We supply construction toys to a large retail chain that reopens our prices every spring. For next season it wants a build-it-yourself monkey that climbs along a rope, driven by sunlight and water hydraulics.

1. Volume: 100,000 kits a year.
2. It hangs from our 2.4 mm braided cord, tied at both ends, and goes along it hand over hand, at least 0.8 m a minute in full sun.
3. The only power is our stock solar panel: 1.5 V, 0.3 W, 50 × 45.6 × 2.5 mm. No battery.
4. Water alone must move the tail, through at least 50 degrees, and the child must see the water system work.
5. Holding any moving part by hand must not break it or burst the water system.
6. It fits our display case in every position: 210 mm along the rope, 80 mm across, 180 mm high, cord excluded.
7. Mass with water: 130 g at most.
8. A child of ten builds it with one small screwdriver and no glue or solder. No push above 40 N. Moving limbs come off again.
9. The arms take the 4 mm pegs of our present range, whose holes stand 7 mm apart.
10. Water spilled while filling must not rust or seize the drive.
11. It must pass EN 71-1.
12. Cost: USD 5.00 ex works with panel, without box. We have to offer the chain 3 % less each year.

The maker should be an ordinary toy factory: a toolroom, injection presses to 250 t, die cutting, pad printing and ultrasonic welding, with outside suppliers for stamped, turned, headed and cast metal, springs, rubber, extrusions, motors and wiring.

The designer's answer:

## What 0.3 W has to carry

At the 116 g I expect, the toy weighs 1.14 N. With a 5 mm crank throw, lifting it takes about 1.14 × 5 = 5.7 N mm. I allow 1.6 N at the pump piston, half of it seal drag. The piston moves about 9.8 mm per radian of crank at mid stroke, so pumping takes 15.7 N mm. Together that is about 21 N mm.

A flat 300-size solar motor, 24.4 mm across, should give 0.35 N mm at 2,500 rpm on this panel. The reduction must therefore be large and must waste little.

## Choosing how it climbs and pumps

| Question | Options | Decision |
|---|---|---|
| Grip on the cord | driven wheel; hooked arms | Arms: a wheel does not go hand over hand |
| Guide for the arm's foot | slot in the body; rocker | Rocker: a slot for 10 mm of travel adds sliding friction. A 14 mm rocker strays only 14 × (1 − cos 21°) = 0.9 mm from a straight line |
| Reduction | worm; spur gears | Spur: a worm at 40 % gives 0.35 × 130 × 0.4 = 18 N mm, too little |
| Spur stages | three; four | Four: three give 34:1 and about 9 N mm |
| Pump drive | direct crank; bell crank | Bell crank: a direct crank needs 9.4 mm throw, and its 3.8 mm stud would overhang the 21 mm gear disc |

## Four arms that step 27 mm

Each arm rides on a crank pin. Its foot, 24.5 mm below, is held by the rocker. The cord lies 42.5 mm above the pin, so the hook travels 10 × (1 + 42.5/24.5) = 27 mm. The near and far arms stand half a turn apart and make two steps a turn.

The arms are 45.5 mm between end holes and 4 mm thick. A keyed peg stops each hook from turning.

## 130 to 1 on two shafts

The stages step to and fro between a lay shaft and the output shaft, 12 mm apart. A 16-tooth pinion drives 38 teeth, then come three stages of 10 to 38: 2.375 × 3.8³ = 130. At 70 % efficiency this gives 32 N mm at 19 rpm, against the 21 needed. Three of the wheels are one moulding in two colours, which serves the price.

Outside, a 24-tooth gear on each end of the output shaft drives two 12-tooth idlers, and each idler drives a crank gear. Module 0.8 sets the centres at 14.4 mm. Stalled, the output gives 69 N mm, or 69/9.6 = 7.2 N at a tooth. Over 2.7 mm of shared face that is about 11 MPa, which acetal and ABS both bear.

## Moving the tail with water

The link pulls a lever arm of 14.5 mm, and the pump rod sits at 28.4 mm. The piston strokes 18.7 mm in a 6.8 mm bore. An equal cylinder pushes a 20 mm crank on the tail's pin, which swings 56 degrees.

The pump barrel swings 7 degrees on pegs. The tail cylinder is fixed, so its rod has an upright slot for the 2.5 mm that the crank pin rises.

If the tail is held, I design for 3 bar: 0.3 × 36.3 = 10.9 N on a piston. The 1.2 mm barrel wall sees 0.3 × 3.4/1.2 = 0.9 MPa. The silicone tube swells and takes up part of the stroke before the motor stalls.

Two stops measure the water: fill with the pump drawn out to its collar and the tail piston on its floor. In use the tail piston then turns back 2.1 mm short of its floor and 2.8 mm short of its collar.

## Joints for a child's fingers

Most running joints are split pins or studs with 4.4 mm barbs in 4 mm holes. I estimate 15 N to push on and 20 N to pull off. Fixed pegs have eight crush ribs, 4.09 mm across, and need about 35 N. The ribs absorb moulding scatter that would make a plain press fit either loose or too hard. One pin moulding serves twelve places.

## Materials and processes

| Pieces | Material | Process and what it asks |
|---|---|---|
| Shells, arms, hooks, rockers, pump links, levers, rods, collars, crank gears, brackets, tail with hanger and crank, neck, head | ABS | Injection moulding; mostly 1.1–1.9 mm walls, draft, hollow bars |
| Reduction gears, idlers, middle gears, pins | acetal | Injection moulding; gates kept off running faces |
| Barrels | clear PC | Injection moulding; slides form bore and nozzle, 0.15° draft in the bore |
| Piston seals | EPDM, 40 Shore A | Rubber moulding; parted clear of the lip |
| Two shafts | stainless steel 304 | Headed from drawn wire; flats ground on the output shaft |
| Sponges | foam | Die cut |

At 100,000 kits moulding suits, though the payback of 44 moulded shapes isn't worked out, and ABS is the cheap default. Acetal goes where pieces rub or spring most. Of the made pieces only the two shafts are metal, as they keep fine teeth in mesh and must not rust.

Bought: motor, panel, tube, terminal springs, lead wire, ring terminals, silicone oil and two tapping screws.

## Panel, leads and tube

The panel lies in a tray that forms the head, with its long side across the cord, under two clip-on frames. Foam presses it up against them. Two 1 mm leads leave the gearbox through a pinch between the shells, follow the neck and hook into terminal springs. The 150 mm tube loops back under the head, which keeps it within the length.

## Building and opening it

1. Oil the seals, then fill and bleed both cylinders and the tube under water, as one loose module.
2. Stand both shafts in the near shell; the output shaft comes with its gear on, and the motor with its pinion. Add the other gears, motor, neck and cylinders, then close with the far shell and two screws.
3. Fit idlers, middle gears, links and levers, and swing the pump rod up into the levers' forks.
4. Fit brackets and tail. Lay the tail crank level to pass its ears through the rod's slot, then turn it down to lock.
5. Fit the crank gears over their timing marks, then arms and rockers.
6. Clip on the head and connect the leads.

The limbs unsnap. To reach the reduction, take off the far front rocker, which partly covers a screw, and the far pump lever, link and middle gear. Then turn the far arms aside and undo the screws.

## Check against the brief

- **Volume:** every made piece suits series tooling; cavities and press hours remain to be planned.
- **Speed, 0.8 m/min:** 2 × 27 mm × 19 rpm = 1.0 m/min by calculation; to be tested in sun.
- **Panel, no battery:** met. Shade stops the toy.
- **Tail, 50 degrees:** 56 by calculation with a full fill. 50 take 16.9 of the 18.7 mm stroke; play, tube swell and air may eat the rest. If measuring shows so, the tail crank must be shorter. The pistons show through the clear barrels.
- **Held parts:** to be tested. The tail's hexagon is the tightest spot. At 3 bar it takes 218 N mm, about 32 MPa of shear and near acetal's yield; if it twists, it must grow.
- **Size:** met, about 189 × 68 × 160 mm of 210 × 80 × 180 with the tail at its worst.
- **Mass, 130 g:** 116 g estimated; to be weighed.
- **Assembly, 40 N:** 35 N estimated for each peg, and 20 N to pull a limb off; to be tested. Pressing the output gear over its shaft's knurl, or the pinion onto the motor's shaft, may take more, so the factory does both before packing, at the price of a little labour, and each pair comes as one piece. The child presses on the middle gears with a force not yet worked out; above 40 N their bores need easing. A piece on two pegs has to be pressed home one end at a time, or it takes about 70 N. No glue or solder for the child, as the sponges are self-adhesive and the terminal springs are soldered to the panel at the factory.
- **4 mm pegs, 7 mm pitch:** met at the arms' upper holes. The lowest hole is half a pitch off, where the linkage needs it. The buyer hasn't accepted that yet; otherwise it must move 3.5 mm.
- **Spilled water:** to be tested. The made shafts are stainless, but the motor has a plain steel one and is not sealed, and the cylinders go in wet beside it. It is therefore bought with the openings of its can closed, except the two holes in its face: the near shell's pegs key the motor there, and their posts cover the holes. The supplier has to say at what price, also with a stainless shaft.
- **EN 71-1:** to be tested. Left open, the outer teeth could pinch a finger with about 7 N. On each shell, curved guards 1.7 mm thick therefore stand on both sides of each idler and close the corners between it and the gears' discs. They end 0.6 mm below the pump links. The ways left to the meshes are 3.7 mm under a disc and 2.8 mm round an idler's hub, both narrower than a child's finger. The crank gears reach past the shells' raised sides, at the rear by about 6 mm with 8.2 mm free behind the disc. There a finger can still touch teeth that are out of mesh, and they might nip it against the shell's edge. If so, the shells need a guard there, which isn't in the model yet.
- **Cost:** not costed. Before release, quotes must be held against USD 5.00, and 3 % less each year. Shared mouldings, ABS, plain plastic bearings and only two made metal pieces serve it.

Still open: the head puts the centre of mass roughly under the front cranks, so the cord must hang slack. On a taut cord the toy nods at each step. The buyer must agree to a slack one, or weight must move rearward. When water is short, the tail crank passes the pump rod's head by only an estimated 0.7 mm; the tolerances there have yet to be added up.

To do next:

1. Try the finger guards, and the crank gears' free teeth, to EN 71-1. The release waits for this.
2. Get sample motors of the closed kind, seat them in the near shell and spill water on them. The release waits for this too.

design.py (build123d, millimetres) builds the pieces and their assembly, and ends with product, the parts list, where each made piece names the folder of its shop programs. Its other words: bodies: what moves as one, the first standing still; joins: how the copies of a body hold; joints: a tree, each at 0 in the pose drawn; flexible: thin and springy; loops: pins that close a linkage; couples: gears, screws, belts and cables; cables: drawn only; order: each copy with the way it comes from, and how far; show: about six seconds of the product at work; stands: false if it is held, hung or bolted down; mounted: what a wall, door or bench holds; along: threaded on before the wire is fixed; tube: a soft hose that may be pinched shut; bends: pressed aside as the other moves; yearly: how many are made in a year; spec: the ratings, loads, sizes and flows of such a product; turn: leaves its place by turning; drives: what moves each axis. Part 1 of 3:

FILE: design.py
"""Rope-climbing of a solar and hydraulic construction kit."""

from functools import cache
from math import acos, atan2, cos, degrees, hypot, radians, sin, sqrt, tan, tau

from build123d import *


def polar(length, angle, start=(0, 0)):
    return start[0] + length * cos(radians(angle)), start[1] + length * sin(radians(angle))


def bearing(a, b):
    return degrees(atan2(b[1] - a[1], b[0] - a[0]))


def apart(a, b):
    return hypot(b[0] - a[0], b[1] - a[1])


def plus(a, b):
    return a[0] + b[0], a[1] + b[1]


def minus(a, b):
    return a[0] - b[0], a[1] - b[1]


def knee(a, from_a, b, from_b, way):
    """The point at two given distances from a and b; way 1: left of the line from a to b."""
    span = apart(a, b)
    return polar(from_a, bearing(a, b) + way * degrees(acos((from_a**2 + span**2 - from_b**2) / (2 * from_a * span))), a)


# Places in the side view are (toward the tail, up) from the output shaft; levels are distances from the middle plane.
NEAR, FAR = -1, 1

# The kit's standard
PITCH = 7
HOLE = 4
SHANK = 3.8
GRIP = 0.02  # a smooth dowel or shaft, captive between other pieces, is so much larger than its hole
PEG = HOLE + GRIP
PEG_CORE, PEG_RIBS, PEG_LONG, RIBS = 3.2, 4.09, 3.4, 8  # a fixed peg holds by its crush ribs, and goes home with about 35 N
BAR = 4
BAR_R = 3.3
BOSS = 6.2
WALL = 1.4
RIB = 1.1
DRAFT, FINE_DRAFT = 1, 0.6
SLOPE = tan(radians(FINE_DRAFT))
STRAIGHT = 2.9  # the longest seat without draft
LEAD = 0.3
EDGE = 0.35
PLAY = 0.1
GATE_DIMPLE, GATE_SUNK = 2, 0.5  # keeps a gate's stub under a running face

# Snap pins and split studs. A leg gives 0.23 mm, which strains the acetal pins by 2.6 % and the ABS studs by 1.9 %.
# They go on with about 15 N and, as the barbs' backs slope at 45 degrees, come off again with about 20 N.
BARB, BARB_TIP, BARB_LONG, BARB_LAND, BARB_WIDE = 4.4, 3.4, 1.2, 0.2, 2
BARB_BACK = (BARB - HOLE) / 2
SLIT = 1.3
BARB_ROOM = 5.2
COLLAR, COLLAR_LONG = 5.6, 1
PIN_GRIP = BAR + 2 * PLAY
SLEEVE = 4.8
STUD_BORE, STUD_PIN_BORE_DEEP = 1.8, 3
STUD_LEG, STUD_WELL = 5.2, 5.6  # the shells' studs rise from wells, so that their legs are this long
WINDOW = (5.8, BARB_WIDE)  # under the barbs of a stud, for the mould's core
STUD_PIN_SEAT = BARB + PLAY  # the barbs pass it freely
HEX_HEAD = 4
HEX_TAIL, HEX_CRANK, HEX_BARB, HEX_SLIT = 3.3, 2.8, 3.25, 1.1  # the barbs pass the tail's hole freely
HEX_DRIVE = 2.8  # the solid hexagon reaches so far into the tail crank and takes its torque; the split end only keeps it on

# Levels
SIDE = 12.5
LOW_SIDE = 8
LOW_PEG = 11.7
HORN_IN, HORN_OUT = 9.1, 14.6
TALL_BOSS = 18.2
IDLER_SEAT = 11.9
IDLER_IN, IDLER_FLANGE, IDLER_TEETH_OUT, IDLER_OUT, IDLER_CATCH = 12, 12.9, 15.9, 16.3, 15.6
GEAR_IN, TEETH_IN, TEETH_OUT, DISC_OUT, CRANK_OUT = 12.7, 13.2, 16.2, 17.4, 18.2
ARM_IN = CRANK_OUT + COLLAR_LONG + PLAY
ROCKER_IN = ARM_IN + BAR + COLLAR_LONG + PLAY
PIVOT_OUT = ARM_IN - PLAY
AXLE_SEAT, BEARING_IN = 12, 10.3
SOCKET_IN, HUB_IN = AXLE_SEAT - PEG_LONG, AXLE_SEAT + COLLAR_LONG + PLAY

# Outer gears
MODULE, WHEEL_TEETH, IDLER_TEETH, SHIFT = 0.8, 24, 12, 0.3
CENTRES = MODULE * (WHEEL_TEETH + IDLER_TEETH) / 2
DISC, CRANK_FACE, GEAR_POCKET = 21, 18.4, 14.6
IDLER_TIP = 11.7
THROW = 5
FACE_HOLE, FACE_HOLE_AT = 2.8, 5.6
STEADY_RING = 16.4  # on the crank gear's back: it meets the shell before the teeth meet the idler's flange
GUARD, GUARD_OUT, GUARD_GAP = 16, 17, 0.5  # round the idlers, under links and arms: they keep fingers out of the meshes
TIMING_MARK, TIMING_DEEP = 1.4, 0.4
ORIGIN = (0, 0)
FRONT_IDLER, REAR_IDLER = polar(CENTRES, 132.5), polar(CENTRES, 6)
FRONT_CRANK, REAR_CRANK = polar(CENTRES, 174, FRONT_IDLER), polar(CENTRES, 46.5, REAR_IDLER)

# Motor and reduction
MOTOR_AT, MOTOR_D, MOTOR_BODY, MOTOR_CAP, MOTOR_BACK = (-18, 9.3), 24.4, 8.5, 1.8, 8.4
MOTOR_BOSS, MOTOR_BOSS_H, MOTOR_SHAFT, MOTOR_SHAFT_L = 6, 1.2, 2, 5
MOTOR_HOLES, MOTOR_TABS, MOTOR_TAB_L, MOTOR_TURN = 8.5, 8, 2.3, 97
MOTOR_FACE = MOTOR_BODY - MOTOR_BACK
FINE, PINION_TEETH, BIG_TEETH, SMALL_TEETH, FINE_SHIFT = 0.5, 16, 38, 10, 0.4
LAY_AT = knee(MOTOR_AT, FINE * (PINION_TEETH + BIG_TEETH) / 2, ORIGIN, FINE * (BIG_TEETH + SMALL_TEETH) / 2, 1)
FIRST_RATIO, STEP_RATIO = BIG_TEETH / PINION_TEETH, BIG_TEETH / SMALL_TEETH
FIRST_LAYER, LAYER, FINE_FACE, STEP_GEAR_LONG = 1.45, 1.95, 1.6, 3.8
LAST_LAYER = FIRST_LAYER + 3 * LAYER
SHAFT_D, SHAFT_BORE, FUNNEL = 2.3, 2.4, 0.6  # with all play taken up, the fine teeth keep a contact ratio of 1.1
LAY_LONG, OUTPUT_LONG = 21.8, 32.8
SHAFT_FLAT, SHAFT_COLLAR, SHAFT_COLLAR_LONG, KNURL, KNURL_BORE = 0.75, 3.3, 0.7, 2.4, 2.32
KNURLED = (LAST_LAYER + SHAFT_COLLAR_LONG, BEARING_IN - 2 * PLAY)
PINION_FLATS, PINION_DISH = 1.9, 6.4
FINE_GATE = (6, 0)  # outside the tracks of the thrust ribs and of the small gears

# Gearbox shells
TOP_BOSS = (0, 15.5)
LEVER_AT = (16.4, -10.5)
LOBE_AT = (26.5, -10.8)
ROCKER_OFFSET = (14, -25)
FRONT_PIVOT, REAR_PIVOT = plus(FRONT_CRANK, ROCKER_OFFSET), plus(REAR_CRANK, ROCKER_OFFSET)
PUMP_AT, TAIL_CYLINDER_AT = (-28, -34.2), (-28.5, -20.8)
HORN_PEG, FRONT_PEG = (-20, -27.6), (-28.3, -10.1)
BRACKET_PEGS = [(REAR_PIVOT[0] - PITCH, -2.9), (REAR_PIVOT[0], -2.9)]
SPARE_PEGS = [(REAR_PIVOT[0], -2.9 + PITCH), (32.2, 15.5)]
SCREWS, SCREW_SEAT, SCREW_LONG, SCREW_PILOT, SCREW_SPIGOT = [(-16.8, -8), (33.6, 2.6)], 3.4, 9.5, 1.85, 1.2
DOWELS, DOWEL, DOWEL_SEAT = [(-29, -9.4), (-29, -4.2)], 2.4, 1.7  # they pass through the neck
FRONT, BELLY, BACK_LINE = MOTOR_AT[0] - 14.1, -12.5, 17.7
CASE = [(-24.6, BELLY), (10.5, BELLY), (13, -14.3), (*LOBE_AT, 3.5), (27.5, -6.4), (27.5, 1), (31, 1), (31, 9), (28.5, 13), (28.5, BACK_LINE),
    (5.4, BACK_LINE), (*LAY_AT, 11.7), (*MOTOR_AT, 14.1), (-24.6, -3.4)]
CHIN = [(FRONT + 0.3, BELLY + 1.3), (FRONT + 1.3, BELLY + 0.3), (-21, BELLY + 0.3), (-21, 8), (FRONT + 0.3, 8)]
RUMP = [(23, -6), (41.6, -6), (41.6, 6.5), (35.6, BACK_LINE - 0.3), (23, BACK_LINE - 0.3)]
FIN, FIN_IN = [(15, 17), (29, 17), (29, 14), (36.6, 15), (31.5, 21.3), (18.4, 21.3)], 4
FIN_POCKET = [(17, BACK_LINE), (33, BACK_LINE), (31, 20.2), (18.9, 20.2)]
TOP_BLEND = [(4.4, SIDE - 1), (4.4, SIDE - 0.1), (3.9, SIDE + 0.3), (3.6, SIDE + 0.8), (3.4, SIDE + 1.6)]
REAR_TAB, REAR_TAB_OUT, REAR_TAB_HOLE = [(41, -5.7), (48, -5.7), (48, 0), (41, 0)], 3.3, 44.6
HORN = [(*PUMP_AT, 3.7), (-17.6, -32), (-14.6, -26.4), (-9.7, -21.3), (*FRONT_PIVOT, 3.6), (-11.9, -8), (-11.9, 1.8), (-14.2, 3), (-19, 1),
    (-24.2, 1), (-24.2, -23.3)]
HORN_POCKETS = [[(-25.4, -29), (-24, -32.4), (-18.6, -30.8), (-15.8, -25.6), (-11.2, -20.6), (-10.6, -17.4), (-14.6, -14), (-22.8, -14),
    (-22.8, -23.8)], [(-22.8, -10.8), (-14.6, -10.8), (-13.3, -8), (-13.3, -1.2), (-22.8, -1.2)]]
HORN_RIB = -16.4
SEAM_TABS = [((-9.3, 23.3), 7, 2.4), ((FRONT + 0.3, 5), 2.6, 7.4)]
CRADLE_RIBS = (100, 205, 318)
THRUST_RIBS = [plus(LAY_AT, (2.8, 0.6)), (0, -3.5)]  # behind the red gear and the first green one
LEAD_EXIT, LEAD_D, LEAD_LEVEL, LEAD_GRIP = 0.7, 1, 3.3, 0.9
RED_WAY = [(-15.8, 9.6, 13.6), (-14.9, 9.7, 8.5), (-18.3, 9.7, 4.9), (-21.5, 9.5, 1.4), (-22, 10.3, -4.8), (-22.3, 6.7, -7.6), (-23.7, 3.7, -6.4),
    (-25.8, 3, -2.6), (-28.4, 3.3, -0.5)]  # (toward the tail, level, up)
BLACK_WAY = [(-18.7, 10, -1.5), (-19.8, 9.4, -4.3), (-21.4, 7, -5.8), (-23.1, 4.8, -4.8), (-25.6, 4, -1.4), (-28.4, 3.5, 0.8)]
LUG_TAB = ((-29.2, -13.2), 3, 3.4)  # keeps the tail cylinder on the neck

# Arms, from their crank pins
ARM_UP, ARM_DOWN, ROCKER_LONG = 21, 24.5, 14
ROCKER_HOLES = [ORIGIN, (0, -ROCKER_LONG), (0, -20)]
ARM_FLOOR = 1.9
FRONT_ARM = [(0, -ARM_DOWN, BAR_R), (0, ARM_UP, BAR_R), (-BAR_R, 11), (-5.9, 4), (-6.2, -8), (-5.6, -18)]
FRONT_ARM_HOLES = [(0, ARM_UP), (0, ARM_UP - PITCH), (0, 0), (0, -ARM_DOWN)]
FRONT_ARM_PEG, FRONT_ARM_CROWN = -20.5, 1
REAR_ARM = [(0, -ARM_DOWN, BAR_R), (BAR_R, -18.5), (6.1, -10), (6.4, 2), (6, 16), (0, ARM_UP, BAR_R), (-PITCH, ARM_UP, BAR_R),
    (-PITCH, ARM_UP - PITCH, BAR_R), (-BAR_R, 5.8)]
REAR_ARM_HOLES = FRONT_ARM_HOLES + [(-PITCH, ARM_UP), (-PITCH, ARM_UP - PITCH)]
REAR_ARM_SOCKET = (0, PITCH - ARM_DOWN)
KEY, KEY_REACH, KEY_LONG, KEYWAY = 1.1, 3.6, 1.8, 2.4
ROCKER_R, ROCKER_END, BEAD, BEAD_AT = 3.5, 23.4, 2.2, (5.2, -PITCH)

# Hook, (toward the rope, up) from the arm's top hole
HOOK_WIDE, HOOK_WEB = 4.8, 1.1
HOOK = [(1.3, -4), (4, -4), (5.5, -2), (5.5, 2.2), (9, 9.2), (12.2, 12.7), (20, 21.5), (21, 21.5), (25.2, 18.2), (26.3, 18.5), (26.4, 19.6),
    (20.6, 21.5, 1.7), (5.6, 12.6), (0, 3), (0, -2.6)]
HOOK_CELLS = [[(1, 2.6), (4.6, 2.6), (5.6, 4.7), (2.2, 4.7)], [(2.8, 5.7), (6.1, 5.7), (7.9, 9.3), (6, 11.2)],
    [(6.8, 12), (8.6, 10.3), (11.2, 13), (11.2, 15.2)], [(12.3, 11.5), (19.7, 19.9), (19.5, 21.2), (12.3, 15.9)],
    [(1, -0.6), (1, -2.3), (1.7, -3.1), (3.6, -3.1), (4.6, -1.7), (4.6, -0.6)]]
HOOK_NIB, HOOK_NIB_WIDE = [(23.2, 20), (24.7, 17.6), (25.3, 17.6), (25.8, 18.8)], 2
HOOK_PEG_AT, HOOK_PEG_OUT = (3.1, 0), 7.2
ROPE_D, ROPE_Y = 2.4, 0.6
ROPE = [(-62, 65.5), (-53, 58.6), (-46, 53.7), (-40, 52), (-30, 50.9), (-11.7, 49.4), (10, 47.9), (22, 47.5), (30, 48.9), (43, 55.7),
    (57, 66.9)]  # slack, and tied at both ends

# Pump link and lever
LINK_LONG, LINK_THICK, LINK_THIN, LINK_CATCH, LINK_IN = 16, 5, 2, 3.7, DISC_OUT + 2 * PLAY
LINK_HEAD = [(-5.2, -7), (-4, -10.1, 1), (4, -10.1, 1), (5.2, -7), (0, 0, 4.6)]
LINK_FOOT = [(0, -LINK_LONG, 4.1), (4.6, -10), (-4.6, -10)]
LEVER_PIN, LEVER_FORK, LEVER_SPARE = (-14.5, -0.5), (-1.8, -28.3), (6.8, -29.5)
LEVER_IN, LEVER_OUT, LEVER_CATCH, FORK_IN, FORK_OUT = 12.7, 17.5, 16.1, 9.8, 14
PAD_IN = LINK_IN + LINK_THIN + 2 * PLAY
PAD_OUT = PAD_IN + 3.7
LEVER = [(0, 0, 3.5), (-4.6, -6), (-6, -17), (-6, -24.4), (3.5, -24.4)]
LEVER_FOOT = [(-5.8, -20), (-5.8, -31.6), (2, -31.6), (2.6, -30.2), (*LEVER_SPARE, 3.5), (3.3, -24.8), (3.3, -20)]
LEVER_PAD = [(*LEVER_PIN, 3.5), (-17, -9.6, 1), (-12, -9.6, 1)]
LEVER_WEB = [(-17.7, -10.3), (-14.5, -10.6), (-5, -22), (-3.5, -22), (-3.5, -5.4), (-17.7, -5.4)]
FORK_THROAT, FORK_JAW, FORK_RELIEF = 3.3, 1.35, 1.2

# Cylinders, along their axes from the cross boss
BARREL_D, BORE, BORE_DRAFT, BORE_FLOOR, BARREL_END = 9.2, 6.8, 0.15, 3.1, 38.2
CROSS_D, CROSS_HALF, CROSS_FLOOR = 7.2, 8.9, 2.2
NOZZLE_D, NOZZLE_END, CHANNEL = 3.8, -12, 1.4
# The barb seals to 5.5 bar. With the tail held, the tube swells and takes the whole stroke at 4 bar.
NOZZLE_TIP, NOZZLE_BARB, NOZZLE_BARB_AT = 2.9, 4.4, -9.4
LUG_X, LUG_LONG, LUG_WIDE, LUG_UP, LUG_DOWN = -1.6, 5.4, 4.8, 7, 4.4
TEE_STEM, TEE_HEAD = (2, 1.2), (3.2, 1.6)  # wide and high: the slot in the lug
CATCH_X, CATCH_SIZE, CATCH_OUT = 35.8, (2, 3), 6.1
RING_D, RING_FROM, RING_TO, RING_HOLE, RING_CATCH = 11.8, 33.2, 39.4, 3.9, 2.8
RING_TOOTH = (4.3, 1.2)  # place and size: it keeps the halves from shifting out of their loops
RING_MIDDLE, RING_LOOP, RING_WINDOW = (RING_FROM + RING_TO) / 2, 3.6, RING_CATCH + 0.4
ROD_D, ROD_FLANGE, PUMP_ROD_LONG = 4, 6.4, 38.5
PUMP_GUIDE, GUIDE_LONG = 13, 1.2
TAIL_GUIDE, NOZZLE_PUSH = 10.3, 0.8  # the last nozzle, entering the full tube, moves a piston by so much
SEAL_LONG, SEAL_FROM, SEAL_D, SEAL_BODY, SEAL_NECK, SEAL_KNOB, SEAL_SHORE = 3, 1.2, 7.15, 5.8, 4, 5, 40
TEE_HALF, TEE_SIZE, TEE_END, TEE_CAP = FORK_IN - 2 * PLAY, 5.6, 17.4, 6
TUBE_D, TUBE_BORE, TUBE_SWELL, TUBE_START, TUBE_FREE = 4.5, 2.5, 5.5, -6, -16
TUBE_LOOP = [(-52, -20.4), (-64, -18.2), (-78, -13.6), (-87, -11.2), (-95.2, -11.7), (-100.5, -15.6), (-101.6, -22.2), (-97.8, -29.1), (-90.5, -34.1),
    (-81.7, -36.6), (-70.3, -37), (-60.7, -35.3), (-51, -32.9)]

# Rear brackets and tail
BRACKET_IN = LOW_SIDE + PLAY
BRACKET_CATCH = LOW_SIDE + STUD_LEG - PLAY
HANGER_PEGS = [(REAR_PIVOT[0] + 10, REAR_PIVOT[1]), (41, -20)]
BRACKET = [(*BRACKET_PEGS[0], 3.2), (REAR_PIVOT[0] - BAR_R, -6.1), (*REAR_PIVOT, BAR_R), (*HANGER_PEGS[1], BAR_R), (45.4, -16.4),
    (*HANGER_PEGS[0], 3.4), (51.7, -12.2), (54.1, -12.2), (54.1, -9.7), (REAR_PIVOT[0] + BAR_R, -9.7), (*BRACKET_PEGS[1], 3.2)]
TAIL_AT, TAIL_BEND, TAIL_LEAN, TAIL_HOLES, TAIL_SLOT = (44.2, -39), (9.4, -19.2), -122.6, (0, 8.7, 20.3, 33, 41.8), (8.6, 15.6)
SHAFT_HEIGHT = BAR_R - TAIL_AT[1] - polar(TAIL_HOLES[-1], TAIL_LEAN, TAIL_BEND)[1]  # the tail's tip is the lowest point
TAIL_BOSSES = {1: -1.2, 2: 2, 4: -1.2}  # at these holes, so high toward the near side
HANGER_IN, HANGER_SEAT, CLIP_AT = 2.3, 5.3, (37, -41.3)
HANGER = [(*HANGER_PEGS[0], 3.1), (*HANGER_PEGS[1], 3.1), (36.8, -25), (36.6, -37.8), (*CLIP_AT, 3.3), (40.4, -42), (*TAIL_AT, 3.5), (40.4, -35.5), (40.8, -26)]
HANGER_RECESS, HANGER_WEB = [(36, -26), (39.3, -26), (39.1, -35.5), (40, -37.4), (36, -37.4)], 2.2
TAIL_CRANK, TAIL_CRANK_ANGLE, TAIL_ROD_SLOT = 20, 64, (-2.3, 2.1)
TAIL_CRANK_WIDE, TAIL_CRANK_HUB = 5.8, 2 * BAR_R
TAIL_CRANK_KNEE = polar(11.7, TAIL_CRANK_ANGLE - 11)  # it clears the pump rod's head even with the tail piston on its floor
EARS, EARS_FROM, EARS_THICK, EARS_WINDOW = (6, 2), 0.2, 1.1, (7, 2.6)  # the crank pin's bayonet head

# Head: across, back from the face, and up from the tray's rim
HEAD_AT, HEAD_FACE, HEAD_TILT = (-72.7, 17.5), -21.4, 25.4
TRAY_HALF, TRAY_LONG, TRAY_TOP, TRAY_FLOOR, TRAY_BOTTOM = 24.5, 59.6, 0.4, -5.4, -7
TRAY_PEGS, TRAY_PEG_LEVEL = (45.5, 45.5 + PITCH), -5
FACE_ROW = 3.8
BROW, TRAY_LIP, TRAY_LIP_HIGH = [(0.3, TRAY_TOP), (-1, -2.2), (-1, TRAY_PEG_LEVEL), (0.3, TRAY_PEG_LEVEL)], 38, 0.6
PANEL_SIZE, PANEL_FROM, PANEL_THICK = (45.6, 50), 1.7, 2.5
CELL_SIZE, FINGERS, FINGER, BUS_BAR, BUS_BAR_AT = (42, 47), 21, 0.25, 1.8, -2.4
SPRINGS, SPRING_ROW, SPRING_D, SPRING_COILS, SPRING_WIRE = 13, 46.5, 4, 14, 0.7
TERMINAL_THICK, TERMINAL_LEVEL = 0.4, -11 * SPRING_WIRE
SPONGE, SPONGE_CORNER, SPONGE_AT = (10, 28, 5), 1, (15, 26)
FRAME_IN, FRAME_OUT, FRAME_BAR, FRAME_GAP, FRAME_PEG, FRAME_WINDOW = 21.9, 26.5, (50.8, 59.4), 2.2, (19.9, 56), 6.8
FRAME_CATCH = -2.3
FRAME_BEVEL = [(55.4, 3.1), (FRAME_BAR[1], 1.6), (FRAME_BAR[1], 3.1)]
FRAME_DOWEL = (FRAME_PEG[0] - 2 * PITCH, FRAME_PEG[1])  # keeps the frame from swinging off its catch
FRAME_CREST = [(-0.4, 1.2), (3.5, 3.6), (9, 5.3), (16, 5.6), (30, 5), (48, 3.7), (FRAME_BAR[1], 2.8)]
FRAME_SKIRT = [(-1, -2.2), (3, -3.9), (16, -4.4), (24, -0.6), (FRAME_BAR[1] + 1, -0.9)]
CHEEK_IN, CHEEK_THICK, CHEEK_R, CHEEK_KNEE = 25, 6, 3.5, 34.5
CHEEK_LOW, CHEEK_LOW_HOLES = -14, (13.8, 13.8 - PITCH)
JAW_TOP = CHEEK_LOW - CHEEK_R
JAW_OUT, JAW_END = CHEEK_IN + CHEEK_THICK / 2, 14.3
MUZZLE = [(0.1, TRAY_BOTTOM), (0.1, -20.6), (2.7, -23.3), (9.6, -23.3), (9.6, -21.8), (6.1, -18.6), (6.1, TRAY_BOTTOM)]
MUZZLE_PEG, MUZZLE_TOOTH, MUZZLE_KEY = 3.1, 6.6, (1.6, 2.4)
EYE_AT, EYE_D, EYE_BACK, EYE_FRONT, EYE_DISH, DOME_D, DOME_HIGH = (JAW_END, -11.6), 18.8, 2.2, 6.4, 2.4, 11.8, 4
NECK_HALF, NECK_TENON, NECK_SOCKET = 2.5, PITCH, -11.5


def on_head(across, up):
    return polar(up, HEAD_TILT + 90, polar(across, HEAD_TILT, HEAD_AT))


NECK_FOOT = TAIL_CYLINDER_AT[1] + LUG_UP
NECK_POST = [(-32.6, NECK_FOOT), (-25.6, NECK_FOOT), (-25.6, -3.6), (-28.6, -1.4), (-32.6, -1.4)]
NECK = NECK_POST[:4] + [(-47, -0.6), (-57, 2), on_head(NECK_TENON / 2 + 1, -14.5), on_head(NECK_TENON / 2 + 1, NECK_SOCKET),
    on_head(-NECK_TENON / 2 - 1, NECK_SOCKET), on_head(-NECK_TENON / 2 - 1, -17), (-60, -4), (-42, -6.1), (-32.6, -6.9)]
NECK_FLANGE, NECK_FLANGE_HALF = [(FRONT, -2.7), (FRONT, -1.3), (-47, -0.7), (-55, 1.4), (-55.4, 0), (-47.2, -2.1)], 5
NECK_POCKET = [(-34, -5.4), (-34, -2.7), (-47.2, -2), (-57.6, 0.7), (-65.5, 6.5), (-69.6, 4.6), (-67.8, 1.3), (-59.5, -2.7), (-42, -4.7)]

PUMP_ANGLE, FRONT_ANGLE, REAR_ANGLE = 82, 178, -94


# ---------------------------------------------------------------- features

def belt(nodes):
    """The outline round corners (x, y) and circles (x, y, radius), counter-clockwise."""
    nodes = [(n[:2], n[2] if len(n) > 2 else 0) for n in nodes]
    runs = []
    for (a, ra), (b, rb) in zip(nodes, nodes[1:] + nodes[:1]):
        out = bearing(a, b) - degrees(acos((ra - rb) / apart(a, b)))
        runs.append((polar(ra, out, a), polar(rb, out, b), out, b, rb))
    edges = []
    for (start, end, out, centre, r), (onward, _, next_out, _, _) in zip(runs, runs[1:] + runs[:1]):
        edges.append(Edge.make_line(start, end))
        if r:
            edges.append(Edge.make_three_point_arc(end, polar(r, out + (next_out - out) % 360 / 2, centre), onward))
    face = Face(Wire(edges))
    return face if face.normal_at().Z > 0 else -face


def disc(at, d):
    return Face(Wire.make_circle(d / 2)).translate((*at, 0))


def oblong(at, wide, high, turn=0):
    return Face.make_rect(wide, high).rotate(Axis.Z, turn).translate((*at, 0))


def strip(a, b, wide):
    return belt([(*a, wide / 2), (*b, wide / 2)])


def bent_strip(a, bend, b, wide):
    """A strip from a to b that turns left at the bend."""
    r, first, second = wide / 2, bearing(a, bend), bearing(bend, b)
    inner_corner = polar(r / cos(radians(second - first) / 2), (first + second) / 2 + 90, bend)
    return belt([(*a, r), (*bend, r), (*b, r), inner_corner])


def hexagon(across_flats, at=ORIGIN):
    return belt([polar(across_flats / sqrt(3), 30 + 60 * k, at) for k in range(6)])


def inset(face, by):
    inner = Face(face.outer_wire().offset_2d(-by, kind=Kind.INTERSECTION))
    return inner if inner.normal_at().Z > 0 else -inner


def drawn(face, start, end, edge=0, draft=DRAFT):
    """A face extruded from one level to another; it narrows by its draft, and its far edge may be rounded."""
    high = abs(end - start)
    solid = Solid.extrude_taper(face, (0, 0, high), draft) if draft else Solid.extrude(face, (0, 0, high))
    if edge:
        solid = solid.fillet(edge, solid.faces().sort_by(Axis.Z)[-1].outer_wire().edges())
    return (solid if end > start else solid.mirror(Plane.XY)).translate((0, 0, start))


def pad(face, start, end, edge=0, draft=DRAFT, on=Plane.XY):
    add(on * drawn(face, start, end, edge, draft))


def pocket(face, mouth, floor, draft=DRAFT, on=Plane.XY):
    add(on * drawn(face, mouth, floor, 0, draft), mode=Mode.SUBTRACT)


def bar(face, low, high, edge=EDGE, draft=DRAFT):
    """A plate that is parted at half its thickness."""
    for end in (low, high):
        pad(face, (low + high) / 2, end, edge, draft)


def turned(profile, at=ORIGIN):
    """(radius, level) points revolved about the upright through a place."""
    return Solid.revolve(Face(Wire.make_polygon([(r, 0, z) for r, z in profile])), 360, Axis.Z).translate((*at, 0))


def peg(at, root, tip, d=PEG, on=Plane.XY):
    way = 1 if tip > root else -1
    add(on * turned([(0, root), (d / 2, root), (d / 2, tip - way * 0.4), (d / 2 - 0.4, tip), (0, tip)], at))


def hole(at, mouth, end, d=HOLE, through=True, draft=True):
    """A hole with a lead-in at each open end; a deep blind one has draft."""
    way, r, deep = (1 if end > mouth else -1), d / 2, abs(end - mouth)
    far = [(r, end - way * LEAD), (r + LEAD / 2, end)] if through else [(r - deep * SLOPE * (draft and deep > STRAIGHT + LEAD), end)]
    add(turned([(0, mouth), (r + LEAD / 2, mouth), (r, mouth + way * LEAD), *far, (0, end)], at), mode=Mode.SUBTRACT)


def snap_hole(at, mouth, end):
    """A hole with a sharp far edge, for barbs to catch on."""
    hole(at, mouth, end, through=False, draft=False)


def funnel(at, mouth):
    """A wide mouth that finds a shaft's end as the far shell closes."""
    r = SHAFT_BORE / 2 + FUNNEL
    add(turned([(0, mouth), (r, mouth), (r - 1, mouth + 1), (0, mouth + 1)], at), mode=Mode.SUBTRACT)


def ribbed_peg(at, root, tip, on=Plane.XY, round_end=False):
    """A fixed peg, fluted: the crests of its ribs crush, and so take up the scatter of the mouldings. An end that shows is round."""
    way, r = (1 if tip > root else -1), PEG_RIBS / 2 + 0.1
    flutes = belt([polar((PEG_RIBS, PEG_CORE)[k % 2] / 2, 180 * k / RIBS, at) for k in range(2 * RIBS)])
    stem = drawn(flutes, root, tip, draft=0)
    if round_end:
        stem += turned([(0, tip - way), (PEG_CORE / 2 - 0.1, tip - way), (r, tip), (0, tip)], at)
    add(on * (stem & turned([(0, root), (r + 0.1, root), (r + 0.1, tip - way * 0.6), (r - 0.5, tip), (0, tip)], at)))


def barbs(at, back, catch, draft=0):
    """A snap nose between two flats, on a stem that starts at back. Its sloping back passes the hole's edge at catch."""
    r, crest, tip = SHANK / 2, catch + BARB_BACK, catch + BARB_LONG
    stem = [(0, back), (r - (catch - back) * draft, back), (r, catch - (HOLE - SHANK) / 2)]
    nose = turned([*stem, (BARB / 2, crest), (BARB / 2, crest + BARB_LAND), (BARB_TIP / 2, tip), (0, tip)], at)
    add(nose & drawn(oblong(at, 2 * BARB, BARB_WIDE), back - 1, tip + 1, draft=0))


def slit(at, floor, tip, draft=0, across=2 * BARB):
    """The round-bottomed gap between two snap legs."""
    r, flare = SLIT / 2, (tip - floor) * draft
    gap = belt([(floor + r, at[0], r), (tip + 0.1, at[0] - r - flare), (tip + 0.1, at[0] + r + flare)])
    pocket(gap, at[1] - across / 2, at[1] + across / 2, 0, ALONG_Y)


def split_end(root, catch):
    """The running end of a snap pin along Z: shank, barbs, and a slit that ends in the collar."""
    tip = catch + BARB_LONG
    peg(ORIGIN, root, tip, SHANK)
    barbs(ORIGIN, root, catch)
    slit(ORIGIN, root - SLIT / 2, tip)


def split_stud(at, back, root, catch):
    """A hollow snap stud on a wall that lies between back and root."""
    tip = catch + BARB_LONG
    pad(disc(at, SHANK), root, tip, LEAD, FINE_DRAFT)
    pocket(oblong(at, *WINDOW), back, tip, 0)
    barbs(at, back, catch, SLOPE)
    pocket(disc(at, STUD_BORE), tip, root + SLIT / 2, FINE_DRAFT)
    slit(at, root + 0.05, tip, SLOPE, SHANK + 0.2)


def sunk_stud(at, face, catch):
    """Such a stud in a well, whose floor stands out on the wall's inside."""
    root = catch - STUD_LEG
    pad(disc(plus(at, (0, 0.4)), STUD_WELL + 2.2), face - WALL + 0.2, root - RIB)
    pocket(disc(at, STUD_WELL), face, root)
    split_stud(at, root - RIB, root, catch)


def gear(module, teeth, shift):
    """Involute teeth of 20 degrees with a moulded gear's backlash; one tooth points along +Y. A pinion's tips are shortened."""
    pressure, pitch_r = radians(20), module * teeth / 2
    base, root, tip = pitch_r * cos(pressure), pitch_r + module * (shift - 1.25), pitch_r + module * (shift + (0.9 if shift > 0 else 1))

    def half(r):
        roll = acos(min(base / r, 1))
        return degrees((tau / 4 + 2 * shift * tan(pressure) - 0.09) / teeth + tan(pressure) - pressure - tan(roll) + roll)

    foot = base if base > root + 0.05 else root
    radii, edges = (foot, foot + 0.45 * (tip - foot), tip), []
    for k in range(teeth):
        mid, step = 90 + 360 * k / teeth, 360 / teeth
        rising, falling = ([polar(r, mid + way * half(r)) for r in radii[::-way]] for way in (-1, 1))
        edges += [Edge.make_three_point_arc(*rising), Edge.make_line(rising[-1], falling[0]), Edge.make_three_point_arc(*falling)]
        gap = [falling[-1], polar(root, mid + half(foot)), polar(root, mid + step - half(foot)), polar(foot, mid + step - half(foot))]
        edges += [Edge.make_line(a, b) for a, b in zip(gap, gap[1:]) if apart(a, b) > 1e-6]
    return Face(Wire(edges))


def other_hand(piece):
    with BuildPart() as twin:
        add(piece)
        mirror(about=Plane.YZ, mode=Mode.REPLACE)
    return twin.part


ALONG_X = Plane(origin=(0, 0, 0), x_dir=(0, 1, 0), z_dir=(1, 0, 0))  # places are (y, z), levels x
ALONG_Y = Plane(origin=(0, 0, 0), x_dir=(0, 0, 1), z_dir=(0, 1, 0))  # places are (z, x), levels y


# ---------------------------------------------------------------- gearbox

@cache
def shell():
    """What both gearbox shells have; Z runs outward from their seam."""
    inside, low_inside = SIDE - WALL, LOW_SIDE - WALL
    with BuildPart() as half:
        pad(belt(CASE), 0, SIDE)
        hump = [e for e in half.faces().sort_by(Axis.Z)[-1].edges() if e.center().X < 5 and e.center().Y > 0]
        fillet(hump, 2)
        pad(belt(CHIN), 0, LOW_SIDE)
        pad(belt(RUMP), 0, LOW_SIDE)
        pad(belt(FIN), FIN_IN, LOW_SIDE - 0.2)
        pocket(belt(FIN_POCKET), FIN_IN, low_inside)
        pad(belt(REAR_TAB), 0, REAR_TAB_OUT)
        for tab in SEAM_TABS:
            pad(oblong(*tab), 0, RIB, draft=0)
        pad(belt(HORN), HORN_IN, HORN_OUT, EDGE)
        pad(oblong((-24.2, HORN_RIB), 1.4, 1), HORN_IN + 0.3, HORN_OUT - 1.5, draft=0)
        pocket(inset(belt(CASE), WALL), 0, inside)
        pocket(inset(belt(CHIN), WALL), 0, low_inside)
        pocket(inset(belt(RUMP), WALL), 0, low_inside)
        for cell in HORN_POCKETS:
            pocket(belt(cell), HORN_IN, HORN_OUT - WALL)
        pocket(disc((0, REAR_TAB_HOLE), HOLE), -6, 1, 0, ALONG_Y)
        pocket(belt([(x + 0.05, z + 0.05) for x, z in NECK_POST]), 0, NECK_HALF + 0.05, 0)

        # seats of the outer gears
        for at in (FRONT_CRANK, REAR_CRANK):
            pad(disc(at, BOSS + 1), inside + 0.2, SOCKET_IN)
            pocket(disc(at, COLLAR + 0.2), SIDE, AXLE_SEAT)
            hole(at, AXLE_SEAT, SOCKET_IN, through=False, draft=False)
        for at, crank_at in ((FRONT_IDLER, FRONT_CRANK), (REAR_IDLER, REAR_CRANK)):
            pad(disc(at, IDLER_TIP + 3), inside + 0.2, IDLER_SEAT - WALL)
            guard = drawn(disc(at, GUARD), SIDE - 0.2, GUARD_OUT)
            for gear_at in (ORIGIN, crank_at):
                guard -= drawn(disc(gear_at, DISC + 2 * GUARD_GAP), GUARD_OUT, SIDE - 0.5)
            add(guard)
            pocket(disc(at, IDLER_TIP + 0.9), GUARD_OUT, IDLER_SEAT)
            sunk_stud(at, IDLER_SEAT, IDLER_CATCH + PLAY)
        sunk_stud(LEVER_AT, SIDE, LEVER_CATCH + PLAY)

        # pivots of the front rocker and of the pump
        pad(disc(FRONT_PIVOT, BOSS + 0.8), HORN_OUT - 1, PIVOT_OUT)
        pocket(disc(FRONT_PIVOT, BARB_ROOM), 0, PIVOT_OUT - BAR, 0.5)
        hole(FRONT_PIVOT, PIVOT_OUT, PIVOT_OUT - BAR)
        pad(disc(PUMP_AT, SHANK), HORN_IN, HORN_IN - 5, EDGE, FINE_DRAFT)
        hole(PUMP_AT, HORN_OUT, HORN_IN + WALL, through=False)
        pad(oblong(*LUG_TAB), NECK_HALF + 0.05, NECK_HALF + WALL)

        # pegs and sockets of the kit
        pad(disc(TOP_BOSS, BOSS + 0.8), SIDE - 1, 15, EDGE)
        add(turned([(0, TOP_BLEND[0][1]), *TOP_BLEND, (0, TOP_BLEND[-1][1])], TOP_BOSS))
        pad(disc(TOP_BOSS, BOSS), 15, TALL_BOSS)
        hole(TOP_BOSS, TALL_BOSS, SIDE, through=False)
        pad(disc(LOBE_AT, BOSS), inside + 0.2, LOW_SIDE - 1)
        hole(LOBE_AT, SIDE, LOW_SIDE + 0.3, through=False)
        peg(HORN_PEG, HORN_OUT, TALL_BOSS)
        split_stud(BRACKET_PEGS[0], low_inside, LOW_SIDE, BRACKET_CATCH + PLAY)
        ribbed_peg(BRACKET_PEGS[1], LOW_SIDE - 1, BRACKET_IN + PEG_LONG)
        for at in (FRONT_PEG, *SPARE_PEGS):
            peg(at, LOW_SIDE - 1, LOW_PEG)
    return half.part


def timing_marks(side):
    """A dimple shows in each crank gear's pin hole when it is meshed right, with the pump's studs at the top"""
    for leg in LEGS:
        if leg.side == side:
            pocket(disc(leg.pin, TIMING_MARK), SIDE, SIDE - TIMING_DEEP)


@cache
def make_near_shell():
    """The gearbox is built up in this shell: it holds both shafts upright and keys the motor."""
    inside = SIDE - WALL
    with BuildPart() as near:
        add(shell())
        timing_marks(NEAR)
        pad(oblong(plus(SCREWS[0], (0, -2.4)), 3.4, 2.4), HORN_OUT - 1, 0.4, draft=FINE_DRAFT)  # ties the screw boss to the belly
        for at, outside in zip(SCREWS, (HORN_OUT, LOW_SIDE)):
            pad(disc(at, 4.8), outside - 1, 0, draft=0.5)
            peg(at, 0, -SCREW_SPIGOT, 4.4)
            hole(at, -SCREW_SPIGOT, SCREW_LONG - SCREW_SEAT + 0.7, SCREW_PILOT, through=False)
        pad(oblong((FRONT + 1, LEAD_EXIT), WALL, 2.8), 0, LEAD_GRIP / 2 - LEAD_LEVEL)  # pinches the leads in their way out
        pad(disc(MOTOR_AT, 3.6), inside + 0.2, MOTOR_FACE + MOTOR_SHAFT_L + 0.4)  # keeps the pinion on its shaft
        for at in DOWELS:
            pad(disc(at, 4), LOW_SIDE - 1, NECK_HALF + 0.05)
            peg(at, NECK_HALF + 0.05, NECK_HALF - DOWEL_SEAT, DOWEL + GRIP)
            pad(disc(at, DOWEL - 0.03), NECK_HALF, -5.5, LEAD, 0.5)
        for way in (0, 180):  # posts that press on the motor's face and key it by its holes
            at = polar(MOTOR_HOLES, MOTOR_TURN + way, MOTOR_AT)
            pad(disc(at, 3.4), inside + 0.2, MOTOR_FACE, draft=0.5)
            peg(at, MOTOR_FACE, MOTOR_FACE - 2.2, 1.9)
        lay_end = FIRST_LAYER + 2 * LAYER + STEP_GEAR_LONG + 0.15
        pad(disc(LAY_AT, 4.2), inside, lay_end)
        hole(LAY_AT, lay_end, LAY_LONG / 2, SHAFT_D - GRIP, through=False)
        pad(disc(ORIGIN, BOSS - 1), inside + 0.2, BEARING_IN)
        hole(ORIGIN, SIDE, BEARING_IN, SHAFT_BORE)
    return near.part


@cache
def make_far_shell():
    inside = SIDE - WALL
    with BuildPart() as far:
        add(shell())
        timing_marks(FAR)
        for at, outside in zip(SCREWS, (HORN_OUT, LOW_SIDE)):
            pad(disc(at, 7.2), outside - 0.5, 0, draft=0.5)
            pocket(disc(at, 4.55), 0, SCREW_SPIGOT)
            pocket(disc(at, 4.9), outside, SCREW_SEAT, 0.5)
            hole(at, SCREW_SEAT, SCREW_SPIGOT, 2.4)
        for at in DOWELS:
            pad(disc(at, 4.5), LOW_SIDE - 1, NECK_HALF + 0.05)
            hole(at, NECK_HALF + 0.05, LOW_SIDE - WALL, DOWEL, through=False)
        for angle in CRADLE_RIBS:
            pad(oblong(polar(MOTOR_D / 2 + PLAY + 0.6, angle, MOTOR_AT), 1.2, 2, angle), inside + 0.1, 1, draft=FINE_DRAFT)
            pad(oblong(polar(MOTOR_D / 2 - 1, angle, MOTOR_AT), 3.4, RIB, angle), inside + 0.2, MOTOR_BACK)
        add(turned([(0, 0.9), (MOTOR_D / 2 + 0.45, 0.9), (MOTOR_D / 2, 2.7), (0, 2.7)], MOTOR_AT), mode=Mode.SUBTRACT)  # the ribs' lead-in
        for at, mouth, end in ((LAY_AT, MOTOR_BACK + 0.2, LAY_LONG / 2 + PLAY), (ORIGIN, BEARING_IN - 1, SIDE)):
            pad(disc(at, BOSS - 1), inside + 0.2, mouth)
            pocket(disc(at, SHAFT_BORE - 0.05 * (at == LAY_AT)), mouth, end, 0)
            funnel(at, mouth)
        for layer, at in enumerate(THRUST_RIBS):
            pad(oblong(at, 1.6, 3), inside + 0.2, PLAY - FIRST_LAYER - layer * LAYER, draft=FINE_DRAFT)
        pocket(oblong((FRONT + 0.5, LEAD_EXIT - 0.45), 4, 3.9), 0, LEAD_LEVEL + LEAD_GRIP / 2, FINE_DRAFT)  # way out for the leads
        mirror(about=Plane.YZ, mode=Mode.REPLACE)
    return far.part


@cache
def make_motor():
    """Flat 300-size motor, its face on Z = 0"""
    with BuildPart() as can:
        pad(disc(ORIGIN, MOTOR_D), MOTOR_CAP - MOTOR_BODY, 0, 0.9, 0)
        pad(disc(ORIGIN, MOTOR_D - 1), MOTOR_CAP - MOTOR_BODY, -MOTOR_BODY, draft=0)
        pad(disc(ORIGIN, MOTOR_BOSS), 0, MOTOR_BOSS_H, draft=0)
        pad(disc(ORIGIN, 5), -MOTOR_BODY, -MOTOR_BODY - 1, draft=0)
        pocket(disc(ORIGIN, MOTOR_SHAFT + 0.04), MOTOR_BOSS_H, -6.1, 0)
        for way in (-1, 1):
            pad(oblong((0, way * MOTOR_TABS), 2.4, 0.4), -MOTOR_BODY, -MOTOR_BODY - MOTOR_TAB_L, draft=0)
            pocket(disc((0, way * MOTOR_HOLES), 2), 0, -3, 0)
    return can.part


@cache
def make_motor_shaft():
    with BuildPart() as shaft:
        peg(ORIGIN, -6, MOTOR_SHAFT_L, MOTOR_SHAFT)
    return shaft.part


@cache
def make_pinion():
    with BuildPart() as pinion:
        long = MOTOR_FACE + MOTOR_SHAFT_L - FIRST_LAYER
        pad(gear(FINE, PINION_TEETH, FINE_SHIFT), 0, FINE_FACE + 0.4, draft=0)
        pad(disc(ORIGIN, 5), FINE_FACE, long)
        pocket(disc(ORIGIN, PINION_DISH), 0, GATE_SUNK, 20)  # the gate lies in it
        pocket(hexagon(PINION_FLATS), 0, long, 0)  # its flats crush on the motor's shaft
        pocket(disc(ORIGIN, MOTOR_SHAFT + 0.4), GATE_SUNK, GATE_SUNK + 0.4, 5)
    return pinion.part


@cache
def make_step_gear():
    with BuildPart() as step:
        pad(gear(FINE, BIG_TEETH, -FINE_SHIFT), 0, FINE_FACE, draft=0)
        pad(gear(FINE, SMALL_TEETH, FINE_SHIFT), FINE_FACE, STEP_GEAR_LONG, draft=0)
        hole(ORIGIN, 0, STEP_GEAR_LONG, SHAFT_BORE)
        pocket(disc(FINE_GATE, GATE_DIMPLE), 0, GATE_SUNK, 10)
    return step.part


@cache
def make_output_gear():
    """Pressed over the shaft's knurl, up to its collar."""
    long = BEARING_IN - PLAY - LAST_LAYER
    with BuildPart() as output:
        pad(gear(FINE, BIG_TEETH, -FINE_SHIFT), 0, FINE_FACE + 0.2, draft=0)
        pad(disc(ORIGIN, 5.4), FINE_FACE, long)
        pocket(disc(ORIGIN, SHAFT_COLLAR + 0.2), 0, SHAFT_COLLAR_LONG)
        hole(ORIGIN, SHAFT_COLLAR_LONG, long, KNURL_BORE, through=False)
        pocket(disc(FINE_GATE, GATE_DIMPLE), 0, GATE_SUNK, 10)
    return output.part


def shaft_profile(long, steps=()):
    """(radius, level) points of a shaft with chamfered ends."""
    r, end = SHAFT_D / 2, long / 2
    return [(0, -end), (r - LEAD, -end), (r, LEAD - end), *steps, (r, end - LEAD), (r - LEAD, end), (0, end)]


LAY_PROFILE = shaft_profile(LAY_LONG)
OUTPUT_PROFILE = shaft_profile(OUTPUT_LONG, [(SHAFT_D / 2, LAST_LAYER), (SHAFT_COLLAR / 2, LAST_LAYER), (SHAFT_COLLAR / 2, KNURLED[0]),
    (KNURL / 2, KNURLED[0]), (KNURL / 2, KNURLED[1] - 0.2), (SHAFT_D / 2, KNURLED[1])])


def beyond_flat():
    return oblong((0, SHAFT_FLAT + 1), 2 * SHAFT_D, 2)


@cache
def make_output_shaft():
    """Round where gear and shells run on it. Its two flats lie in line, so the middle gears go on one way only."""
    with BuildPart() as shaft:
        add(turned(OUTPUT_PROFILE))
        for side in (NEAR, FAR):
            pocket(beyond_flat(), side * GEAR_IN, side * OUTPUT_LONG / 2, 0)
    return shaft.part


@cache
def make_lay_shaft():
    with BuildPart() as shaft:
        add(turned(LAY_PROFILE))
    return shaft.part


# ---------------------------------------------------------------- outer gears, at their levels

@cache
def make_middle_gear():
    """The shaft's end stops on the floor of its bore, which leaves the hub clear of the shell."""
    web = DISC_OUT - 1.6
    with BuildPart() as wheel:
        pad(disc(ORIGIN, DISC), TEETH_OUT, DISC_OUT, EDGE)
        pad(gear(MODULE, WHEEL_TEETH, -SHIFT), TEETH_OUT, TEETH_IN, draft=0)
        pocket(disc(ORIGIN, GEAR_POCKET), TEETH_IN, web)
        pad(disc(ORIGIN, BOSS), web, GEAR_IN)
        pocket((disc(ORIGIN, SHAFT_D - GRIP) - beyond_flat()).face(), GEAR_IN, OUTPUT_LONG / 2, 0)
        pocket(disc(ORIGIN, SHAFT_D + 0.5), GEAR_IN, GEAR_IN + LEAD, 30)
        split_stud((0, THROW), web, DISC_OUT, LINK_IN + LINK_CATCH + PLAY)
    return wheel.part

@cache
def make_idler():
    with BuildPart() as idler:
        pad(disc(ORIGIN, IDLER_TIP), IDLER_IN, IDLER_FLANGE, draft=0)
        pad(gear(MODULE, IDLER_TEETH, SHIFT), IDLER_FLANGE, IDLER_TEETH_OUT, draft=0)
        pad(disc(ORIGIN, 7), IDLER_TEETH_OUT, IDLER_OUT)
        pocket(disc(ORIGIN, BARB_ROOM), IDLER_OUT, IDLER_CATCH)
        snap_hole(ORIGIN, IDLER_IN, IDLER_CATCH)
    return idler.part


@cache
def make_crank_gear():
    pin = (0, THROW)
    with BuildPart() as crank:
        pad(disc(ORIGIN, DISC), TEETH_OUT, DISC_OUT, EDGE)
        pad(disc(ORIGIN, CRANK_FACE + 1), DISC_OUT, CRANK_OUT, draft=30)
        pad(gear(MODULE, WHEEL_TEETH, -SHIFT), TEETH_OUT, TEETH_IN, draft=0)
        pad(disc(ORIGIN, STEADY_RING), TEETH_IN, GEAR_IN)
        pocket(disc(ORIGIN, GEAR_POCKET), GEAR_IN, TEETH_OUT)
        pad(strip(ORIGIN, pin, BOSS + 0.2), TEETH_OUT, CRANK_OUT - BAR)
        pad(disc(ORIGIN, BOSS + 0.2), CRANK_OUT - BAR, HUB_IN)
        pocket(disc(ORIGIN, BARB_ROOM + 0.2) + oblong((0, THROW / 2), 2.6, THROW), CRANK_OUT, HUB_IN + BAR, 0)
        snap_hole(ORIGIN, HUB_IN, HUB_IN + BAR)
        hole(pin, CRANK_OUT, CRANK_OUT - BAR)
        for way in (-1, 1):
            hole((way * FACE_HOLE_AT, 0), CRANK_OUT, TEETH_OUT, FACE_HOLE)
    return crank.part


# ---------------------------------------------------------------- pins

@cache
def make_link_pin():
    """A solid end that is pressed home to the collar, and a split end for the piece that turns. It is the crank gears' axle too."""
    with BuildPart() as pin:
        pad(disc(ORIGIN, COLLAR), 0, COLLAR_LONG, draft=0)
        split_end(COLLAR_LONG, COLLAR_LONG + PIN_GRIP)
        ribbed_peg(ORIGIN, 0, -PEG_LONG)
    return pin.part


@cache
def make_long_pin():
    long = ROCKER_IN - PIVOT_OUT - PLAY
    with BuildPart() as pin:
        pad(disc(ORIGIN, SLEEVE), 0, long, draft=0)
        pocket(oblong(ORIGIN, SLIT, 2 * SLEEVE), 1, long - 1.7, 0)
        split_end(long, long + PIN_GRIP)
        ribbed_peg(ORIGIN, 0, -PEG_LONG)
    return pin.part


def stud_pin_bore():
    tip = PAD_OUT + PLAY + BARB_LONG - LINK_IN - COLLAR_LONG
    return drawn(disc(ORIGIN, STUD_BORE + 0.1), tip, tip - STUD_PIN_BORE_DEEP)


@cache
def make_stud_pin():
    """It is pressed through the pump link from the back, up to its head"""
    seat = LINK_THIN - COLLAR_LONG
    with BuildPart() as pin:
        pad(disc(ORIGIN, COLLAR), 0, -COLLAR_LONG, draft=0)
        pad(disc(ORIGIN, STUD_PIN_SEAT + GRIP), 0, seat, draft=0)
        split_end(seat, PAD_OUT + PLAY - LINK_IN - COLLAR_LONG)
        add(stud_pin_bore(), mode=Mode.SUBTRACT)
    return pin.part


@cache
def make_hexagon_pin():
    shoulder, catch, head = -BAR / 2 - HEX_DRIVE, -HANGER_IN - BAR - HEX_DRIVE - PLAY, HANGER_SEAT + PLAY
    with BuildPart() as pin:
        pad(hexagon(HEX_HEAD), head, HANGER_IN + BAR + 0.3, draft=0)
        chamfer(pin.edges().group_by(Axis.Z)[-1], LEAD)
        pad(disc(ORIGIN, SHANK + 0.05), HANGER_IN - PLAY, head, draft=0)
        pad(hexagon(HEX_TAIL + GRIP), HANGER_IN - PLAY, shoulder, draft=0)
        pad(hexagon(HEX_CRANK - GRIP), shoulder, catch + PLAY, draft=0)
        crest = catch + PLAY - (HEX_BARB - HEX_CRANK + GRIP) / 2
        pad(hexagon(HEX_BARB), crest, catch + PLAY, draft=45)
        pad(hexagon(HEX_BARB), crest, catch - BARB_LONG, draft=22)
        for way in (-1, 1):  # the barbs stand on the corners only
            pocket(oblong((way * (HEX_CRANK / 2 + 0.9), 0), 2, 2 * BARB), catch + PLAY, catch - BARB_LONG, 0)
        pocket(oblong(ORIGIN, 2 * BARB, HEX_SLIT), catch - BARB_LONG, shoulder - 0.3, 0)
    return pin.part


# ---------------------------------------------------------------- arms, Z outward from their inner faces

def hook_seat(keyway):
    """The top hole's keyway."""
    pocket(oblong((0, ARM_UP - KEY_REACH / 2), KEY, KEY_REACH), 0, keyway, 0)


def arm_hole(at, top):
    (snap_hole if at == ORIGIN else hole)(at, 0, top)


@cache
def make_near_front_arm():
    with BuildPart() as arm:
        bar(belt(FRONT_ARM), 0, BAR)
        pocket(inset(belt(FRONT_ARM), RIB), BAR, ARM_FLOOR)
        for at in FRONT_ARM_HOLES:
            top = BAR + FRONT_ARM_CROWN * (at[1] == ARM_UP)
            pad(disc(at, BOSS), ARM_FLOOR, top)
            arm_hole(at, top)
        pad(oblong((0, ARM_UP - PITCH / 2), 3.2, 1.8), ARM_FLOOR, BAR - 0.6, draft=0)
        hook_seat(KEYWAY)
        peg((FRONT_ARM_PEG, BAR / 2), BAR_R - 0.8, BAR_R + BAR, SHANK, ALONG_X)
    return arm.part


@cache
def make_far_front_arm():
    return other_hand(make_near_front_arm())


@cache
def make_near_rear_arm():
    ceiling = BAR - ARM_FLOOR
    with BuildPart() as arm:
        pad(belt(REAR_ARM), 0, BAR, EDGE)
        pocket(inset(belt(REAR_ARM), RIB), 0, ceiling)
        for at in REAR_ARM_HOLES:
            pad(disc(at, BOSS), ceiling, 0)
            arm_hole(at, BAR)
        pad(disc(REAR_ARM_SOCKET, BOSS), ceiling, 0)
        hole(REAR_ARM_SOCKET, 0, ceiling, through=False)
        pad(oblong((0, ARM_UP - PITCH / 2), 3.2, 1.8), ceiling, 0, draft=0)
        hook_seat(BAR)
    return arm.part


@cache
def make_far_rear_arm():
    return other_hand(make_near_rear_arm())


@cache
def make_hook():
    half = HOOK_WIDE / 2
    with BuildPart() as hook:
        bar(belt(HOOK), -half, half, 0)
        for way in (-1, 1):
            for cell in HOOK_CELLS:
                pocket(belt(cell), way * half, way * HOOK_WEB / 2)
            peg(HOOK_PEG_AT, 0, way * HOOK_PEG_OUT, SHANK)
            pocket(disc(HOOK_PEG_AT, STUD_BORE), way * HOOK_PEG_OUT, way * 1.6)
        bar(belt(HOOK_NIB), -HOOK_NIB_WIDE / 2, HOOK_NIB_WIDE / 2, 0)
        ribbed_peg(ORIGIN, 0.5, -BAR - 0.2, ALONG_X, round_end=True)
        pad(oblong((0.1 - KEY_REACH / 2, 0), KEY_REACH - 0.2, KEY - 0.04), 0.9, -KEY_LONG, draft=0, on=ALONG_X)
    return hook.part


@cache
def make_rocker():
    corner = ROCKER_R - 0.8
    with BuildPart() as rocker:
        pad(belt([(0, 0, ROCKER_R), (-corner, 0.8 - ROCKER_END, 0.8), (corner, 0.8 - ROCKER_END, 0.8)]), 0, BAR, EDGE)
        for way in (-1, 1):
            pad(disc((way * BEAD_AT[0], BEAD_AT[1]), BEAD), 0, BAR - 0.4)
            pad(oblong((way * (ROCKER_R + 0.3), BEAD_AT[1]), 2, 1.4), 0, BAR - 0.4)
        pocket(oblong((0, -ROCKER_LONG / 2), 2 * (ROCKER_R - WALL), ROCKER_LONG - BOSS - 0.6), 0, BAR - WALL)
        for at in ROCKER_HOLES:
            snap_hole(at, 0, BAR)
    return rocker.part


# ---------------------------------------------------------------- pump

@cache
def make_pump_link():
    with BuildPart() as link:
        pad(belt(LINK_HEAD), 0, LINK_THICK, EDGE)
        pad(belt(LINK_FOOT), 0, LINK_THIN)
        pocket(oblong((0, -6.6), 7.2, 6), 0, LINK_THICK - WALL)
        pocket(disc(ORIGIN, BARB_ROOM), LINK_THICK, LINK_CATCH)
        snap_hole(ORIGIN, 0, LINK_CATCH)
        pocket(disc((0, -LINK_LONG), COLLAR + 0.2), 0, COLLAR_LONG, 0)
        hole((0, -LINK_LONG), COLLAR_LONG, LINK_THIN, STUD_PIN_SEAT, through=False)
    return link.part


@cache
def make_near_lever():
    """Bell crank: the link pulls on its side arm, and its fork carries the pump rod's head."""
    heel = LEVER[-1][1]
    with BuildPart() as lever:
        pad(belt(LEVER), LEVER_IN, LEVER_OUT, EDGE)
        pocket(belt([(heel - 0.1, FORK_OUT), (heel + 2, LEVER_OUT + 0.1), (heel - 0.1, LEVER_OUT + 0.1)]), -8, 6, 0, ALONG_X)
        pad(belt(LEVER_FOOT), FORK_IN, FORK_OUT)
        pad(belt(LEVER_WEB), LEVER_IN, LEVER_IN + 2.6)
        pad(oblong((-14.5, -7.9), 7.2, 5.6), LEVER_IN, PAD_IN + 1)
        pad(belt([(LEVER_IN + 1, -11.5), (PAD_IN + 1, -11.5), (LEVER_OUT - 0.4, -4.2), (LEVER_IN + 1, -4.2)]), -10.2, -5.6, draft=0, on=ALONG_Y)
        pad(belt(LEVER_PAD), PAD_IN, PAD_OUT - 0.5, EDGE)
        pad(disc(LEVER_PIN, BOSS), PAD_OUT - 0.5, PAD_OUT)
        pocket(belt([(-4.4, -17), (-4.4, -18.6), (2.1, -18.6), (2.1, -3.6), (-2, -3.6), (-3.2, -6.4)]), LEVER_IN, LEVER_OUT - WALL)
        pocket(oblong((-1.2, -22.1), 6.4, 1.6), FORK_IN, FORK_OUT)
        pocket(oblong((-14.5, -7.9), 4.2, 2.6), LEVER_IN, PAD_OUT - 2)
        pocket(oblong((-8, -7.9), 6, 2.2), LEVER_IN, LEVER_OUT - 1.6)
        pocket(disc(ORIGIN, BARB_ROOM), LEVER_OUT, LEVER_CATCH)
        snap_hole(ORIGIN, LEVER_IN, LEVER_CATCH)
        snap_hole(LEVER_PIN, PAD_IN, PAD_OUT)
        pocket(disc(LEVER_SPARE, BARB_ROOM - 0.4), FORK_OUT, FORK_OUT - 1)
        hole(LEVER_SPARE, FORK_IN, FORK_OUT - 1)
        mouth = [plus(LEVER_FORK, p) for p in ((-2.3, -3.5), (2.3, -3.5), (FORK_THROAT / 2, -2), (FORK_THROAT / 2, 0), (-FORK_THROAT / 2, 0),
            (-FORK_THROAT / 2, -2))]
        pocket(disc(LEVER_FORK, HOLE) + belt(mouth), FORK_IN, FORK_OUT, 0)
        relief = LEVER_FOOT[0][0] + FORK_JAW + FORK_RELIEF / 2  # frees the fork's front jaw to spring
        pocket(strip((relief, LEVER_FORK[1]), (relief, heel - 0.55), FORK_RELIEF), FORK_IN, FORK_OUT + 0.1, FINE_DRAFT)
    return lever.part


@cache
def make_far_lever():
    return other_hand(make_near_lever())
